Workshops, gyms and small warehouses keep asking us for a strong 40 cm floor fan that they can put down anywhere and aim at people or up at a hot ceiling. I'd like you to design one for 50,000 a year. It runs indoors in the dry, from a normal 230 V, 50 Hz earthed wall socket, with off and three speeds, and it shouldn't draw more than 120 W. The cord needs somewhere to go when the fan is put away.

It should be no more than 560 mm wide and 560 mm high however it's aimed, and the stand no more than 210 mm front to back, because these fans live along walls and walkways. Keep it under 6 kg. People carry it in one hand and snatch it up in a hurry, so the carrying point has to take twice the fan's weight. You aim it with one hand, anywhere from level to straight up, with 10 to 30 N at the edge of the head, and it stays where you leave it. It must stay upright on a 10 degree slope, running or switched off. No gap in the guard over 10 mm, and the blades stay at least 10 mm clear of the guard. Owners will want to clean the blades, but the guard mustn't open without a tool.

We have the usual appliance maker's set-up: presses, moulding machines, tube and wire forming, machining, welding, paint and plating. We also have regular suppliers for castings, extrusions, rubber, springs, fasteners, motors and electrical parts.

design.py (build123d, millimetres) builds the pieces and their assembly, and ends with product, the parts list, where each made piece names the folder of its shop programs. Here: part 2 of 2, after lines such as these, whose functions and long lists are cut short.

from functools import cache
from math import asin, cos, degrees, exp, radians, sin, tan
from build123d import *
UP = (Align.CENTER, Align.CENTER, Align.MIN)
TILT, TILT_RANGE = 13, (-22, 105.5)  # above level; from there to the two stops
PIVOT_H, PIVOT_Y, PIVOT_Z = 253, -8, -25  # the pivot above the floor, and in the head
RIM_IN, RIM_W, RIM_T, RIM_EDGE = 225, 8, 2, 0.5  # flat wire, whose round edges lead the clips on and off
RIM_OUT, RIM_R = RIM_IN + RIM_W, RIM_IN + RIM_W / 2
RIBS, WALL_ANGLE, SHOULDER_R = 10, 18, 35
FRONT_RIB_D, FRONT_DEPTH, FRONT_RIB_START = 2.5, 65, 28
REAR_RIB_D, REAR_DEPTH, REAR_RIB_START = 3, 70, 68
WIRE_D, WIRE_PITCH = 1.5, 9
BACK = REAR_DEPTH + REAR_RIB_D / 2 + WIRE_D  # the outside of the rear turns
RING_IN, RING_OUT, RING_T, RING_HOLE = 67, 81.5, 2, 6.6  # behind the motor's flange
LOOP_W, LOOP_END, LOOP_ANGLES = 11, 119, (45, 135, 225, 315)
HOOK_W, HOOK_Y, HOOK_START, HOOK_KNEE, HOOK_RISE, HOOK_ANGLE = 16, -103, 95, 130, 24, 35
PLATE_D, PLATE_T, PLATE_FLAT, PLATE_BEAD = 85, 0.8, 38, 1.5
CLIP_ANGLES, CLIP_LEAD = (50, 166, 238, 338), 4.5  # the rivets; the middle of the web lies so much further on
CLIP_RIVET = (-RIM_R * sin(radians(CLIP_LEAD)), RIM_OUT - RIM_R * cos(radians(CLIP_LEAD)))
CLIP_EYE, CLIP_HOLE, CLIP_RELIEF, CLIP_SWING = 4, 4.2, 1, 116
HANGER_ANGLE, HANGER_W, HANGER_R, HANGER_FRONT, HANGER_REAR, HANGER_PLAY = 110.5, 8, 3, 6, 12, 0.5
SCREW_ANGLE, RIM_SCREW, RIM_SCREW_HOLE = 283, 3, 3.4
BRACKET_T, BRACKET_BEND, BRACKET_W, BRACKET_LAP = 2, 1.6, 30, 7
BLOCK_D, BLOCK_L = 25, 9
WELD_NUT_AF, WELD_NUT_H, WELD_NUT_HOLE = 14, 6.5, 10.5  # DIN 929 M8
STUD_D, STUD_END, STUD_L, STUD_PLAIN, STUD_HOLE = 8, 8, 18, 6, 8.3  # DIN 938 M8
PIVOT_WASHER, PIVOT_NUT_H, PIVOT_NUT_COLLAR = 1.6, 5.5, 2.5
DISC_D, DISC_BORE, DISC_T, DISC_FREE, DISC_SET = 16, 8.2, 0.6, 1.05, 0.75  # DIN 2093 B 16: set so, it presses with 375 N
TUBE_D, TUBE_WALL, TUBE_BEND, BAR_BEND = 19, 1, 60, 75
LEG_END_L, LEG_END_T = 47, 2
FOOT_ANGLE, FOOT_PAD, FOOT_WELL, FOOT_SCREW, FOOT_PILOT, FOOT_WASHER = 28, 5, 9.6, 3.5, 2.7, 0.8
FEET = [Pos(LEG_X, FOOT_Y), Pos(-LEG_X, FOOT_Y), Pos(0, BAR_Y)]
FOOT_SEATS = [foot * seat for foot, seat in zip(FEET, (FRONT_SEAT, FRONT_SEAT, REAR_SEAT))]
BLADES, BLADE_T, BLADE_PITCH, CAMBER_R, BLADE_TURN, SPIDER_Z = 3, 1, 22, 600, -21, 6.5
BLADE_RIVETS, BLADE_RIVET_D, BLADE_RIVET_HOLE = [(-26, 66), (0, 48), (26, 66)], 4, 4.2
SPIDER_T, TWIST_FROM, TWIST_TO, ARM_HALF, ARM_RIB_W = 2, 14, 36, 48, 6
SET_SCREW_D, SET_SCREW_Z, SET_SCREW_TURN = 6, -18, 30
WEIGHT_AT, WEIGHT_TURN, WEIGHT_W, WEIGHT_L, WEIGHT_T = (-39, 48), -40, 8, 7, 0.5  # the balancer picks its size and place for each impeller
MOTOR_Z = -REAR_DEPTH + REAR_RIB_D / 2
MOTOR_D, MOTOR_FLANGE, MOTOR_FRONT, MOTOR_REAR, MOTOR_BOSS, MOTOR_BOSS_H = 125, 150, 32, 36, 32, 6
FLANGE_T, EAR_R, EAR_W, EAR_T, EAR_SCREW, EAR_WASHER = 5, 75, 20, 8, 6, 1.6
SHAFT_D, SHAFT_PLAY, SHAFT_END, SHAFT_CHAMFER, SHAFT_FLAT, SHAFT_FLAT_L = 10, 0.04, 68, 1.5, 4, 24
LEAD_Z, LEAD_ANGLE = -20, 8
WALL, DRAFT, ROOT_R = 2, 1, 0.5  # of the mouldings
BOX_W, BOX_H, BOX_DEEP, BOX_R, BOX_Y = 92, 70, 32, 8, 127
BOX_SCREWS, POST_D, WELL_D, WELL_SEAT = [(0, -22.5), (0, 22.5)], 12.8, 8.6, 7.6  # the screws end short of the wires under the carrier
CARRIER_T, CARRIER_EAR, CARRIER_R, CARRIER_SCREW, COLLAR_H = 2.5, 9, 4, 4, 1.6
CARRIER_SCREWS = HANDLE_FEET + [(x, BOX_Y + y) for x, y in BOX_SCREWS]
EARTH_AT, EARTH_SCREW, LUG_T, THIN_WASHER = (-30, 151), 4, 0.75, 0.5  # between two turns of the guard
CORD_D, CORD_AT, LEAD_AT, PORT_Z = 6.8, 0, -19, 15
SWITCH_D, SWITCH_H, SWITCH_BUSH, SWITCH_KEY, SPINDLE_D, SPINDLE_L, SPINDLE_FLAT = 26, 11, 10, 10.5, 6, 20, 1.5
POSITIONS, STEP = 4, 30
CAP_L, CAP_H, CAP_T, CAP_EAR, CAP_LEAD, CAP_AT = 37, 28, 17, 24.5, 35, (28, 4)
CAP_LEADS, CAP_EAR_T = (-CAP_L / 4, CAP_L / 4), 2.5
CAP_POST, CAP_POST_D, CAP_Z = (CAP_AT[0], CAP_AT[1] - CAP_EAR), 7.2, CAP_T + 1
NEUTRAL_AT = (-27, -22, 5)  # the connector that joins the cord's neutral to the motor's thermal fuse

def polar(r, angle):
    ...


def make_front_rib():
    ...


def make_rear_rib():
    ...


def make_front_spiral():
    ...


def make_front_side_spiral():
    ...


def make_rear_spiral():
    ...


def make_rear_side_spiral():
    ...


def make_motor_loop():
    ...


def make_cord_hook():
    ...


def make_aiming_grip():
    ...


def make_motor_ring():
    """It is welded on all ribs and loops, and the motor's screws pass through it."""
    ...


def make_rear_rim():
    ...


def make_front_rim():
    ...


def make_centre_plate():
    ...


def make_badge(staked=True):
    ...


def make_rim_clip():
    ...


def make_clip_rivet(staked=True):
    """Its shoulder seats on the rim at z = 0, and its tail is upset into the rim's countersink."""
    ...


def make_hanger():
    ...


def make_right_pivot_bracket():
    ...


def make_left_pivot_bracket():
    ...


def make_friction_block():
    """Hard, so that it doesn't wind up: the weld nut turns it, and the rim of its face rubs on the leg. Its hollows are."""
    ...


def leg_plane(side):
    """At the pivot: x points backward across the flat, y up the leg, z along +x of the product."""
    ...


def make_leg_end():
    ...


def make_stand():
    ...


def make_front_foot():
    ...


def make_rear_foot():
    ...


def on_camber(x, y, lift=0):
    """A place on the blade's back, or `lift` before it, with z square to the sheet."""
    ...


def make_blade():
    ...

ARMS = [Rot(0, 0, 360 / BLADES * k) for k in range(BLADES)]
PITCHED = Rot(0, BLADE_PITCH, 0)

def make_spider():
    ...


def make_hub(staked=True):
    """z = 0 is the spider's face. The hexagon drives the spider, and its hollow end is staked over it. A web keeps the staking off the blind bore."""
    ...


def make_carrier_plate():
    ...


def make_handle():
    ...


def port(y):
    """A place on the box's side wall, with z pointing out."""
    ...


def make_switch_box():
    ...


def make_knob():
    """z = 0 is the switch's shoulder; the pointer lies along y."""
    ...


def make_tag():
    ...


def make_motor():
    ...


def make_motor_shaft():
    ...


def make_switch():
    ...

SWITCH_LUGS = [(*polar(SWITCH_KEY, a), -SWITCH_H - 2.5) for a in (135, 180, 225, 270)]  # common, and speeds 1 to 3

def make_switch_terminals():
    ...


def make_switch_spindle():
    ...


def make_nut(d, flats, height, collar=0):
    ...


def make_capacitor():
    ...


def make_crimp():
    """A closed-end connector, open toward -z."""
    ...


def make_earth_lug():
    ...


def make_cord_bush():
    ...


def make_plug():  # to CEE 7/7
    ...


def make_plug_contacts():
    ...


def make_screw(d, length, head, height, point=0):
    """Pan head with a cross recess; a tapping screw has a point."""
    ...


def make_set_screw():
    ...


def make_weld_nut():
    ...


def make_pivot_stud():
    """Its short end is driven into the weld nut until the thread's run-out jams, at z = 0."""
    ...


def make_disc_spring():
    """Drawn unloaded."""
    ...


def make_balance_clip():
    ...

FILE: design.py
def make_rivet(d, grip):
    """As set: its end is a second head."""
    r, h = 0.875 * d, 0.6 * d
    with BuildPart() as rivet:
        with BuildSketch(Plane.XZ):
            with BuildLine():
                TangentArc((0, h), (r, 0), tangent=(1, 0))
                Polyline((r, 0), (d / 2, 0), (d / 2, -grip), (r, -grip))
                TangentArc((0, -grip - h), (r, -grip), tangent=(1, 0))
                Line((0, -grip - h), (0, h))
            make_face()
        revolve()
    return rivet.part


def make_washer(bore, d, t, teeth=0):
    with BuildPart() as washer:
        Cylinder(d / 2, t, align=UP)
        Hole(bore / 2)
        if teeth:
            with PolarLocations(d / 2, teeth):
                Box(d / 4, d / 12, 2 * t, mode=Mode.SUBTRACT)
    return washer.part


if __name__ == "__main__":
    head = Pos(0, 0, PIVOT_H) * Rot(90 - TILT, 0, 0) * Pos(0, -PIVOT_Y, -PIVOT_Z)
    flip = Rot(0, 180, 0)
    rear = head * flip
    back = rear * Pos(0, 0, BACK)
    turn = lambda angle: Rot(0, 0, angle)
    ribs = [turn(360 / RIBS * k) for k in range(RIBS)]
    centre = head * Pos(0, 0, FRONT_DEPTH + FRONT_RIB_D / 2)
    on_rim = lambda angle: head * turn(angle) * Pos(RIM_OUT, 0, RIM_T) * turn(90)
    clips = [on_rim(a + CLIP_LEAD) for a in CLIP_ANGLES]
    pivots = [head * Pos(0, PIVOT_Y, PIVOT_Z) * turn(a) * Pos(RIM_IN, 0, 0) for a in (0, 180)]
    outward = Rot(0, 90, 0)
    webs = [place * outward * Pos(0, 0, BRACKET_T) for place in pivots]
    legs = [place * Pos(0, 0, BLOCK_L + LEG_END_T) for place in webs]
    leg_ends = [leg_plane(1).location * Pos(0, 0, TUBE_WALL), leg_plane(-1).location * Pos(0, 0, -TUBE_WALL - LEG_END_T)]
    motor = head * Pos(0, 0, MOTOR_Z)
    ears = [motor * Pos(*polar(EAR_R, a), -REAR_RIB_D - RING_T) * flip for a in LOOP_ANGLES]
    rim_screw = head * Pos(*polar(RIM_R, SCREW_ANGLE))
    spider = head * Pos(0, 0, SPIDER_Z) * turn(BLADE_TURN)
    blades = [spider * arm * PITCHED for arm in ARMS]
    weight = blades[1] * on_camber(*WEIGHT_AT, BLADE_T) * turn(WEIGHT_TURN)
    set_screw = spider * turn(SET_SCREW_TURN) * Pos(SHAFT_FLAT + 8, 0, SET_SCREW_Z) * outward
    carrier = back * Pos(0, 0, CARRIER_T)
    earth = carrier * Pos(*EARTH_AT)
    earths = [earth * Pos(0, 0, THIN_WASHER + k * LUG_T) * turn(a) for k, a in enumerate((-100, -50))]
    box = carrier * Pos(0, BOX_Y, 0)
    switch = box * Pos(0, 0, BOX_DEEP - WALL)
    knob = switch * turn(STEP * 1.5)
    capacitor = box * Pos(*CAP_AT, CAP_Z) * turn(-90) * Rot(180, 0, 0)
    crimps = [capacitor * Location((x, CAP_H / 2 + CAP_LEAD - 6, CAP_T / 2), (-90, 0, 0)) for x in CAP_LEADS]
    crimps.append(box * Location(NEUTRAL_AT, (90, 0, 0)))
    bush, lead_bush = box * port(CORD_AT), box * port(LEAD_AT)
    tag = head * Plane((0, -42, -145), x_dir=(3, 1, -5), z_dir=(1, 2, 1)).location
    plug = Location((-170, 300, 19.75), (90, 40, 0))
    seats = [place * flip for place in FOOT_SEATS]

    front_rib, rear_rib, loop, hook, clip = make_front_rib(), make_rear_rib(), make_motor_loop(), make_cord_hook(), make_rim_clip()
    leg_end, block, weld_nut, stud, disc = make_leg_end(), make_friction_block(), make_weld_nut(), make_pivot_stud(), make_disc_spring()
    pivot_washer, nut = make_washer(8.4, 16, PIVOT_WASHER), make_nut(STUD_D, 13, PIVOT_NUT_H, PIVOT_NUT_COLLAR)
    blade, foot, crimp, lug, cord_bush = make_blade(), make_front_foot(), make_crimp(), make_earth_lug(), make_cord_bush()
    blade_rivet, clip_rivet = make_rivet(BLADE_RIVET_D, BLADE_T + SPIDER_T), make_clip_rivet()
    motor_screw, lock_washer = make_screw(EAR_SCREW, 14, 12, 4.6), make_washer(6.1, 11.8, EAR_WASHER)
    foot_washer, spring_washer, toothed_washer = make_washer(4.3, 9, FOOT_WASHER), make_washer(4.3, 8, THIN_WASHER), make_washer(4.3, 8, THIN_WASHER, 11)
    carrier_screw, tapping_screw = make_screw(CARRIER_SCREW, 10, 8, 3.1), make_screw(FOOT_SCREW, 13, 6.6, 2.9, 2.8)

    assembly = Compound(children=[
        Pos() * make_stand(),  # Stand-1
        *[place * leg_end for place in leg_ends],  # Leg end
        *[place * foot for place in FEET[:2]],  # Front foot
        FEET[2] * make_rear_foot(),  # Rear foot-1
        *[place * foot_washer for place in seats],  # Foot washer
        *[place * Pos(0, 0, FOOT_WASHER) * tapping_screw for place in seats],  # Tapping screw
        pivots[0] * make_right_pivot_bracket(),  # Right pivot bracket-1
        pivots[1] * make_left_pivot_bracket(),  # Left pivot bracket-1
        *[place * weld_nut for place in webs],  # Weld nut
        *[place * block for place in webs],  # Friction block
        *[place * Pos(0, 0, WELD_NUT_H) * stud for place in webs],  # Pivot stud
        *[place * pivot_washer for place in legs],  # Pivot washer
        *[place * Pos(0, 0, PIVOT_WASHER) * disc for place in legs],  # Disc spring
        *[place * Pos(0, 0, PIVOT_WASHER + DISC_SET) * nut for place in legs],  # Pivot nut
        head * Pos(0, 0, -RIM_T) * make_rear_rim(),  # Rear rim-1
        *[rear * place * rear_rib for place in ribs],  # Rear rib
        rear * make_rear_spiral(),  # Rear spiral-1
        rear * make_rear_side_spiral(),  # Rear side spiral-1
        rear * Pos(0, 0, REAR_DEPTH + REAR_RIB_D / 2) * make_motor_ring(),  # Motor ring-1
        *[head * turn(a) * Pos(0, 0, -REAR_DEPTH) * loop for a in LOOP_ANGLES],  # Motor loop
        *[back * Pos(0, HOOK_Y, REAR_RIB_D / 2) * turn(a) * hook for a in (0, 180)],  # Cord hook
        back * make_carrier_plate(),  # Carrier plate-1
        head * make_front_rim(),  # Front rim-1
        *[head * place * front_rib for place in ribs],  # Front rib
        head * make_front_spiral(),  # Front spiral-1
        head * make_front_side_spiral(),  # Front side spiral-1
        centre * Pos(0, 0, WIRE_D + REAR_RIB_D / 2) * turn(-90) * make_aiming_grip(),  # Aiming grip-1
        centre * make_centre_plate(),  # Centre plate-1
        centre * Pos(0, 0, PLATE_T) * make_badge(),  # Badge-1
        on_rim(HANGER_ANGLE) * make_hanger(),  # Hanger-1
        *[place * clip for place in clips],  # Rim clip
        *[place * Pos(*CLIP_RIVET) * clip_rivet for place in clips],  # Clip rivet
        rim_screw * Pos(0, 0, RIM_T) * make_screw(RIM_SCREW, 10, 5.6, 2.4),  # Rim screw-1
        rim_screw * flip * Pos(0, 0, RIM_T) * make_nut(RIM_SCREW, 5.5, 2.4, 1.6),  # Rim nut-1
        motor * make_motor(),  # Motor-1
        motor * turn(BLADE_TURN + SET_SCREW_TURN) * make_motor_shaft(),  # Motor shaft-1
        *[place * lock_washer for place in ears],  # Lock washer
        *[place * Pos(0, 0, EAR_WASHER) * motor_screw for place in ears],  # Motor screw

        spider * make_hub(),  # Hub-1
        set_screw * make_set_screw(),  # Set screw-1
        spider * make_spider(),  # Spider-1
        *[place * blade for place in blades],  # Blade
        *[place * on_camber(*p, BLADE_T) * blade_rivet for place in blades for p in BLADE_RIVETS],  # Blade rivet
        weight * make_balance_clip(),  # Balance clip-1
        carrier * make_handle(),  # Handle-1
        box * make_switch_box(),  # Switch box-1
        *[carrier * Pos(*p, WELL_SEAT) * spring_washer for p in CARRIER_SCREWS],  # Spring washer
        *[carrier * Pos(*p, WELL_SEAT + THIN_WASHER) * carrier_screw for p in CARRIER_SCREWS],  # Carrier screw
        switch * make_switch(),  # Switch-1
        switch * make_switch_terminals(),  # Switch terminals-1
        knob * make_switch_spindle(),  # Switch spindle-1
        switch * Pos(0, 0, WALL) * make_nut(SWITCH_BUSH, 16, 5),  # Switch nut-1
        knob * make_knob(),  # Knob-1
        capacitor * make_capacitor(),  # Capacitor-1
        box * Pos(*CAP_POST, CAP_Z - CAP_EAR_T) * flip * tapping_screw,  # Tapping screw-4
        *[place * crimp for place in crimps],  # Crimp connector
        *[place * cord_bush for place in (bush, lead_bush)],  # Cord bush
        *[place * toothed_washer for place in (earth, earths[1] * Pos(0, 0, LUG_T))],  # Toothed washer
        *[place * lug for place in earths],  # Earth lug
        earths[1] * Pos(0, 0, LUG_T + THIN_WASHER) * make_screw(EARTH_SCREW, 5, 8, 3.1),  # Earth screw-1
        tag * make_tag(),  # Rating tag-1
        plug * make_plug(),  # Plug-1
        plug * make_plug_contacts(),  # Plug contacts-1
    ])

    def at(place, *p):
        return list((place * Pos(*p)).position) if p else list(place.position)

    def way(place, *v):
        return list(((place * Pos(*v)).position - place.position).normalized())

    def each(name, count, first=1):
        return [f"{name}-{k}" for k in range(first, first + count)]

    def made(name, material, finish, **more):
        return {name: {"folder": name.lower().replace(" ", "_"), "material": material, "finish": finish, **more}}

    def put(copies, place, v, travel):
        return {"put": [copies] if isinstance(copies, str) else copies, "from": way(place, *v), "travel": travel}

    def via(place, p, v, body="head"):
        return [body, at(place, *p), way(place, *v)]

    def core(colour, *through):
        return {"d": 1.8, "finish": colour + " plastic", "through": list(through)}

    def thread(d, pitch, a, b, male=False):
        return {"male": male, "d": d, "pitch": pitch, "from": a, "to": b}

    def steel(name, grams, **more):
        return {"bought": name, "material": "zinc steel", "finish": "zinc steel", "grams": grams, **more}

    world, X, Z, AFT = Pos(), (1, 0, 0), (0, 0, 1), (0, 0, -1)
    STEEL, SHEET = "mild steel S235", "steel DC01"
    DRAWN = "structural steel S355"
    MOTOR = "mains fan motor 230 V, 100 W input, 3 speeds, 1300 rpm, d 125, shaft 10 mm, with thermal fuse in the common lead and two capacitor leads behind it"
    SWITCH = "rotary fan speed switch 0-1-2-3, 250 V 3 A, M10 bush"
    PLUG = "earthed mains plug CEE 7/7, 250 V 10 A, moulded on 1.5 m of cord 3 x 0.75 mm2"
    front_ribs, rear_ribs, loops, hooks = each("Front rib", RIBS), each("Rear rib", RIBS), each("Motor loop", 4), each("Cord hook", 2)
    front_spirals, rear_spirals = ["Front side spiral-1", "Front spiral-1"], ["Rear side spiral-1", "Rear spiral-1"]
    rim_clips, clip_rivets, brackets = each("Rim clip", 4), each("Clip rivet", 4), ["Right pivot bracket-1", "Left pivot bracket-1"]
    impeller = ["Motor shaft-1", "Hub-1", "Set screw-1", "Spider-1", *each("Blade", BLADES), *each("Blade rivet", 3 * BLADES), "Balance clip-1"]
    pivot_parts = ("Pivot stud", "Pivot washer", "Disc spring", "Pivot nut")
    frame = ["Stand-1", *each("Leg end", 2), *each("Front foot", 2), "Rear foot-1", *each("Foot washer", 3), *each("Tapping screw", 3), "Plug-1", "Plug contacts-1"]

    cord_end, lead_end = via(bush, (0, 0, -10), AFT), via(lead_bush, (0, 0, -10), AFT)
    motor_entry = via(motor * turn(LEAD_ANGLE), (MOTOR_D / 2 + 2, 0, LEAD_Z), (-1, 0, 0))
    into = [via(place, (0, 1.6, -4), Z) for place in crimps]
    lugs = [via(switch, p, X) for p in SWITCH_LUGS]

    earth_loops = [  # slack: the earth screw is driven with the box aside, and the earth is the last core to come taut
        [via(box, (-22, 21, 24), (0, 1, 0)), via(box, (-33, 22, 19), (0, -1, -1)), via(box, (-32, 3, 6), AFT)],
        [via(box, (-17, 23, 22), (0, 1, 0)), via(box, (-11, 15, 3), (0, -1, 0))]]

    product = {
        "name": "Floor fan 40 cm",
        "yearly": 50000,
        "pieces": {
            **made("Stand", STEEL, "chrome"),
            **made("Leg end", STEEL, "chrome"),
            **made("Front foot", "rubber EPDM", "black rubber"),
            **made("Rear foot", "rubber EPDM", "black rubber"),
            **made("Right pivot bracket", SHEET, "chrome"),
            **made("Left pivot bracket", SHEET, "chrome"),
            **made("Friction block", "PA6", "black plastic"),
            **made("Rear rim", STEEL, "chrome"),
            **made("Rear rib", DRAWN, "chrome"),
            **made("Rear spiral", DRAWN, "chrome"),
            **made("Rear side spiral", DRAWN, "chrome"),
            **made("Motor ring", SHEET, "chrome"),
            **made("Motor loop", DRAWN, "chrome"),
            **made("Cord hook", DRAWN, "chrome"),
            **made("Carrier plate", SHEET, "chrome"),
            **made("Front rim", STEEL, "chrome"),
            **made("Front rib", DRAWN, "chrome"),
            **made("Front spiral", DRAWN, "chrome"),
            **made("Front side spiral", DRAWN, "chrome"),
            **made("Aiming grip", DRAWN, "chrome"),
            **made("Centre plate", SHEET, "chrome"),
            **made("Badge", "ABS", "chrome", set=True),
            **made("Hanger", SHEET, "chrome"),
            **made("Rim clip", "stainless spring steel 301", "polished stainless steel", flexible=True),
            **made("Clip rivet", "cold-heading steel C10C", "nickel", set=True),
            **made("Hub", "cold-heading steel C10C", "zinc steel", set=True),
            **made("Spider", SHEET, "chrome"),
            **made("Blade", "aluminium 5052-H32", "aluminium"),
            **made("Handle", "PP", "black plastic"),
            **made("Switch box", "ABS V0", "grey plastic"),
            **made("Knob", "ABS", "black plastic"),
            **made("Rating tag", "PP", "light grey plastic"),
            "Tapping screw": {"bought": "TAPPING 3.5x13"},
            "Carrier screw": {"bought": "ISO7045 M4x10"},
            "Motor screw": {"bought": "ISO7045 M6x14"},
            "Foot washer": {"bought": "ISO7089 M4"},
            "Lock washer": steel("spring lock washer M6, DIN 127 B, 6.1 x 11.8 x 1.6", 0.9),
            "Spring washer": steel("curved spring washer M4, DIN 137 A, 4.3 x 8 x 0.5", 0.14),
            "Toothed washer": steel("serrated lock washer M4, DIN 6798 A, 4.3 x 8 x 0.5", 0.14),
            "Rim screw": {"bought": "ISO7045 M3x10"},
            "Rim nut": {"bought": "ISO10511 M3"},
            "Earth screw": {"bought": "ISO7045 M4x5"},
            "Set screw": {"bought": "ISO4026 M6x8"},
            "Blade rivet": {"bought": "RIVET 4x3"},
            "Balance clip": steel("balancing clip for fan blades of 1 mm, spring steel, 0.5 g", 0.5, flexible=True),
            "Switch nut": {"bought": "ISO4035 M10x0.75"},
            "Weld nut": {"bought": "hexagon weld nut M8, DIN 929, plain steel", "material": STEEL, "finish": "chrome", "grams": 6,
                         "threads": [thread(STUD_D, 1.25, [0, 0, -0.75], [0, 0, WELD_NUT_H])]},
            "Pivot stud": steel("stud M8 x 18, DIN 938, class 5.8, zinc plated", 8.5,
                                threads=[thread(STUD_D, 1.25, [0, 0, a], [0, 0, b], True) for a, b in ((-STUD_END, 0), (STUD_PLAIN, STUD_L))]),
            "Pivot washer": {"bought": "ISO7089 M8"},
            "Disc spring": {"bought": "disc spring DIN 2093 B, 16 x 8.2 x 0.6, 410 N", "material": "spring steel 51CrV4", "finish": "zinc steel", "grams": 0.7, "flexible": True},
            "Pivot nut": steel("nylon-insert lock nut M8, DIN 985", 5, threads=[thread(STUD_D, 1.25, [0, 0, 0], [0, 0, PIVOT_NUT_H])]),
            "Motor": {"bought": MOTOR, "material": "steel shells with copper", "finish": "black paint", "grams": 2100,
                      "threads": [thread(EAR_SCREW, 1, [*polar(EAR_R, a), 0], [*polar(EAR_R, a), EAR_T]) for a in LOOP_ANGLES]},
            "Motor shaft": {"bought": MOTOR, "material": "steel", "finish": "steel", "grams": 75},
            "Switch": {"bought": SWITCH, "material": "pa6", "finish": "black plastic", "grams": 9, "threads": [thread(SWITCH_BUSH, 0.75, [0, 0, 0], [0, 0, 8], True)]},
            "Switch terminals": {"bought": SWITCH, "material": "brass", "finish": "tinned", "grams": 0.4},
            "Switch spindle": {"bought": SWITCH, "material": "pa6", "finish": "white plastic", "grams": 1},
            "Capacitor": {"bought": "fan run capacitor 2.5 uF 450 V, 37 x 28 x 17, leads", "material": "abs filled with film and resin", "finish": "black plastic", "grams": 24},
            "Crimp connector": {"bought": "closed-end crimp connector 2.5 mm2, 300 V", "material": "copper in nylon", "finish": "white plastic", "grams": 0.5},
            "Cord bush": {"bought": "strain relief bushing, hole 12 x 10.8, round cord 6.8", "material": "pa6", "finish": "black plastic", "grams": 1.4},
            "Earth lug": {"bought": "crimp ring terminal M4, 0.5-1.5 mm2", "material": "copper, tinned", "finish": "tin", "grams": 0.6},
            "Plug": {"bought": PLUG, "material": "pvc", "finish": "black plastic", "grams": 133},
            "Plug contacts": {"bought": PLUG, "material": "brass, nickel plated", "finish": "nickel", "grams": 7},
        },
        "bodies": {
            "frame": frame,
            "head": ["Rear rim-1", *rear_ribs, *rear_spirals, "Motor ring-1", *loops, *hooks, *brackets,
                     *[copy for name in ("Weld nut", "Friction block", *pivot_parts) for copy in each(name, 2)],
                     "Front rim-1", *front_ribs, *front_spirals, "Aiming grip-1", "Centre plate-1", "Badge-1", "Hanger-1", *clip_rivets, "Rim screw-1", "Rim nut-1",
                     "Motor-1", *each("Lock washer", 4), *each("Motor screw", 4), "Carrier plate-1", "Handle-1", *each("Spring washer", 4), *each("Carrier screw", 4),
                     "Switch box-1", "Switch-1", "Switch terminals-1", "Switch nut-1", "Capacitor-1", "Tapping screw-4", *each("Crimp connector", 3),
                     *each("Cord bush", 2), *each("Toothed washer", 2), *each("Earth lug", 2), "Earth screw-1",
                     "Rating tag-1"],  # the tag hangs loose on the cord
            "impeller": impeller,
            "knob": ["Switch spindle-1", "Knob-1"],
            **{f"clip {k}": [copy] for k, copy in enumerate(rim_clips, 1)},
        },
        "joins": [  # all welds are resistance welds
            *[[copy, other, "weld"] for copy in front_ribs for other in ("Centre plate-1", "Front rim-1", *front_spirals)],
            *[[copy, other, "weld"] for copy in rear_ribs for other in ("Motor ring-1", "Rear rim-1", *rear_spirals)],
            *[[copy, "Motor ring-1", "weld"] for copy in loops],
            *[[copy, "Rear spiral-1", "weld"] for copy in (*loops, *hooks, "Carrier plate-1")],
            *[[copy, other, "weld"] for copy in brackets for other in ("Rear rim-1", "Rear side spiral-1")],
            *[[copy, other, "weld"] for copy, other in zip(each("Weld nut", 2), brackets)],
            *[[copy, "Stand-1", "weld"] for copy in each("Leg end", 2)],
            ["Hanger-1", "Front rim-1", "weld"],
            ["Aiming grip-1", "Front spiral-1", "weld"],
            *[[copy, "Front rim-1", "stake"] for copy in clip_rivets],
            ["Badge-1", "Centre plate-1", "stake"],
            ["Hub-1", "Spider-1", "stake"],
            ["Knob-1", "Switch spindle-1", "press"],
            ["Set screw-1", "Hub-1", "glue"],  # thread locker
            ["Balance clip-1", "Blade-2", "clamp"],
            *[[copy, "Switch box-1", "snap"] for copy in each("Cord bush", 2)],
            *[[copy, "Capacitor-1", "crimp"] for copy in each("Crimp connector", 2)],
        ],
        "joints": [
            {"name": "tilt", "type": "hinge", "on": "frame", "moves": "head", "at": [0, 0, PIVOT_H], "axis": [-1, 0, 0], "range": list(TILT_RANGE),
             "holds_by": ["Friction block-1", "Leg end-1"]},
            {"name": "spin", "type": "hinge", "on": "head", "moves": "impeller", "at": at(motor), "axis": way(head, *AFT)},
            {"name": "speed", "type": "hinge", "on": "head", "moves": "knob", "at": at(switch), "axis": way(switch, *AFT), "range": [0, STEP * (POSITIONS - 1)],
             "holds_by": ["Switch spindle-1", "Switch-1"]},
            *[{"name": f"clip {k}", "type": "hinge", "on": "head", "moves": f"clip {k}", "at": at(place, *CLIP_RIVET, 0), "axis": way(head, *AFT),
               "range": [0, CLIP_SWING], "after": {"tilt": 30}, "holds_by": [f"Rim clip-{k}", "Front rim-1"]} for k, place in enumerate(clips, 1)],
        ],
        "stops": [{"joint": "tilt", "at": angle, "between": [brackets[0], "Leg end-1"]} for angle in TILT_RANGE],
        "bends": [[copy, "Front rim-1"] for copy in rim_clips],
        "cables": [
            {"d": CORD_D, "finish": "black rubber", "through": [  # the cord is 1.5 m long, and its slack is left out
                via(bush, (0, 0, -10), Z), via(bush, (0, 0, 7), Z), via(head, (64, 90, -88), (0, -1, 0)), via(head, (69, 12, -100), (-0.1, -1, -0.3)),
                via(tag, (0, 0, 0), AFT), via(world, (-85, 198, CORD_D / 2), (-0.6, 0.8, 0), "frame"), via(plug, (0, 0, 61), AFT, "frame")]},
            {"d": CORD_D, "finish": "black rubber", "through": [  # the motor's lead, with seven cores
                via(lead_bush, (0, 0, -10), Z), via(lead_bush, (0, 0, 7), Z), via(head, (58, 62, -104), (0, -1, 0)), via(head, (96, 22, -90), (0.4, -1, 0)), motor_entry]},
            core("brown", cord_end, lugs[0]),  # live
            core("blue", cord_end, into[2]),  # neutral
            core("black", lead_end, via(box, (-27, -9, 10), AFT), into[2]),  # and on to the thermal fuse, through which both windings return
            *[core("green", end, *slack, via(place, (13, 0, 1.65), (-1, 0, 0))) for end, slack, place in zip((cord_end, lead_end), earth_loops, earths)],  # earth: to the guard, and on to the motor
            *[core(colour, lead_end, tap) for colour, tap in zip(("red", "white", "grey"), lugs[1:])],  # the three speeds
            *[core(colour, lead_end, end) for colour, end in zip(("orange", "yellow"), into)],  # the capacitor lies between the auxiliary winding and the motor's side of the fuse
        ],
        "order": [
            {"group": "stand", "steps": [
                {"put": ["Stand-1"]},
                *[put(copy, place, Z, 20) for copy, place in zip(each("Leg end", 2), legs)],
                put([*each("Front foot", 2), "Rear foot-1"], world, AFT, 30),
                *[put(f"{name}-{k}", place, Z, 35) for k, place in enumerate(seats, 1) for name in ("Foot washer", "Tapping screw")]]},
            *[{"group": f"bracket {k}", "steps": [{"put": [copy]}, put(f"Weld nut-{k}", place, Z, 10)]} for k, (copy, place) in enumerate(zip(brackets, webs), 1)],
            {"group": "rear guard", "steps": [
                {"put": ["Rear rim-1"]},
                put(rear_ribs + loops, head, AFT, 20),
                *[put(copy, head, AFT, 80) for copy in rear_spirals],
                put(["Motor ring-1", "Carrier plate-1", *hooks], head, AFT, 80),
                *[put(f"@bracket {k}", head, AFT, 80) for k in (1, 2)]]},
            {"group": "front guard", "steps": [
                {"put": ["Front rim-1"]},
                put(front_ribs, head, Z, 20),
                *[put(copy, head, Z, 80) for copy in front_spirals],
                put("Aiming grip-1", head, Z, 80),
                put("Centre plate-1", head, Z, 20),
                put("Hanger-1", on_rim(HANGER_ANGLE), (0, -1, 0), 20),
                put("Badge-1", head, Z, 20),
                *[put(copy, place, (0, -1, 0), 15) for copy, place in zip(rim_clips, clips)],
                put(clip_rivets, head, Z, 20)]},
            {"group": "impeller", "steps": [
                {"put": ["Spider-1"]},
                put("Hub-1", head, AFT, 20),
                put("Set screw-1", set_screw, Z, 12),  # only started here, and tightened on the shaft
                put(each("Blade", BLADES), head, Z, 30),
                *[put(each("Blade rivet", 3, 3 * k + 1), place, Z, 15) for k, place in enumerate(blades)],
                put("Balance clip-1", weight, (0, -1, 0), 10)]},  # on the balancer: the impeller runs on its own bore, is tracked, and is trimmed to G6.3
            {"group": "box", "steps": [
                {"put": ["Switch box-1"]},
                put(["Switch-1", "Switch terminals-1", "Switch spindle-1"], box, AFT, 50),
                put("Switch nut-1", box, Z, 25),
                put("Knob-1", box, Z, 25),
                put("Capacitor-1", box, AFT, 30),
                put("Tapping screw-4", box, AFT, 30),
                put(["Plug-1", "Plug contacts-1"], world, Z, 50),  # with its cord; from here on the box lies open beside the mounted motor, and is wired to both
                put("Rating tag-1", tag, AFT, 30),
                *[put(copy, place, Z, 9) for copy, place in zip(each("Crimp connector", 2), crimps)],
                put("Crimp connector-3", box, AFT, 15),  # crimped outside the box, and laid in
                put(each("Cord bush", 2), bush, Z, 20)]},
            {"group": "head", "steps": [
                {"put": ["@rear guard"]},
                put(["Motor-1", "Motor shaft-1"], head, Z, 130),
                *[put(each(name, 4), head, AFT, 20) for name in ("Lock washer", "Motor screw")],
                *[put(copy, head, AFT, 20) for copy in ("Toothed washer-1", *each("Earth lug", 2), "Toothed washer-2", "Earth screw-1", "Handle-1")],
                put("@box", head, AFT, 50),
                *[put(each(name, 4), head, AFT, 40) for name in ("Spring washer", "Carrier screw")],
                *[put(copy, place, Z, 15) for copy, place in zip(each("Friction block", 2), webs)]]},
            {"put": ["@stand"]},
            put("@head", world, Z, 300),
            *[put(f"{name}-{k}", place, Z, 30) for k, place in enumerate(legs, 1) for name in pivot_parts],  # each nut goes a quarter turn past the touch
            put("@impeller", head, Z, 80),
            {"put": ["@front guard"], "path": [[13 * v for v in way(on_rim(HANGER_ANGLE), 0, -1, 0)], [80 * v for v in way(head, *Z)]]},  # with its clips swung open
            put("Rim screw-1", head, Z, 20),
            put("Rim nut-1", head, AFT, 10),
        ],
        "show": [
            {"move": {"speed": 90}, "seconds": 0.8},
            {"move": {"spin": 1440}, "seconds": 1.8, "steady": True},
            {"move": {"spin": 2880, "tilt": 70}, "seconds": 1.8, "steady": True},
            {"move": {"spin": 4320, "tilt": 0}, "seconds": 1.8, "steady": True},
        ],
        "spec": {"volts": 230, "watts": 100, "size": [503, None, 494], "grams": 5100,
                 "loads": [{"on": "Handle-1", "newtons": 100, "way": [0, 0, 1]}]},  # snatched up: twice its weight
    }
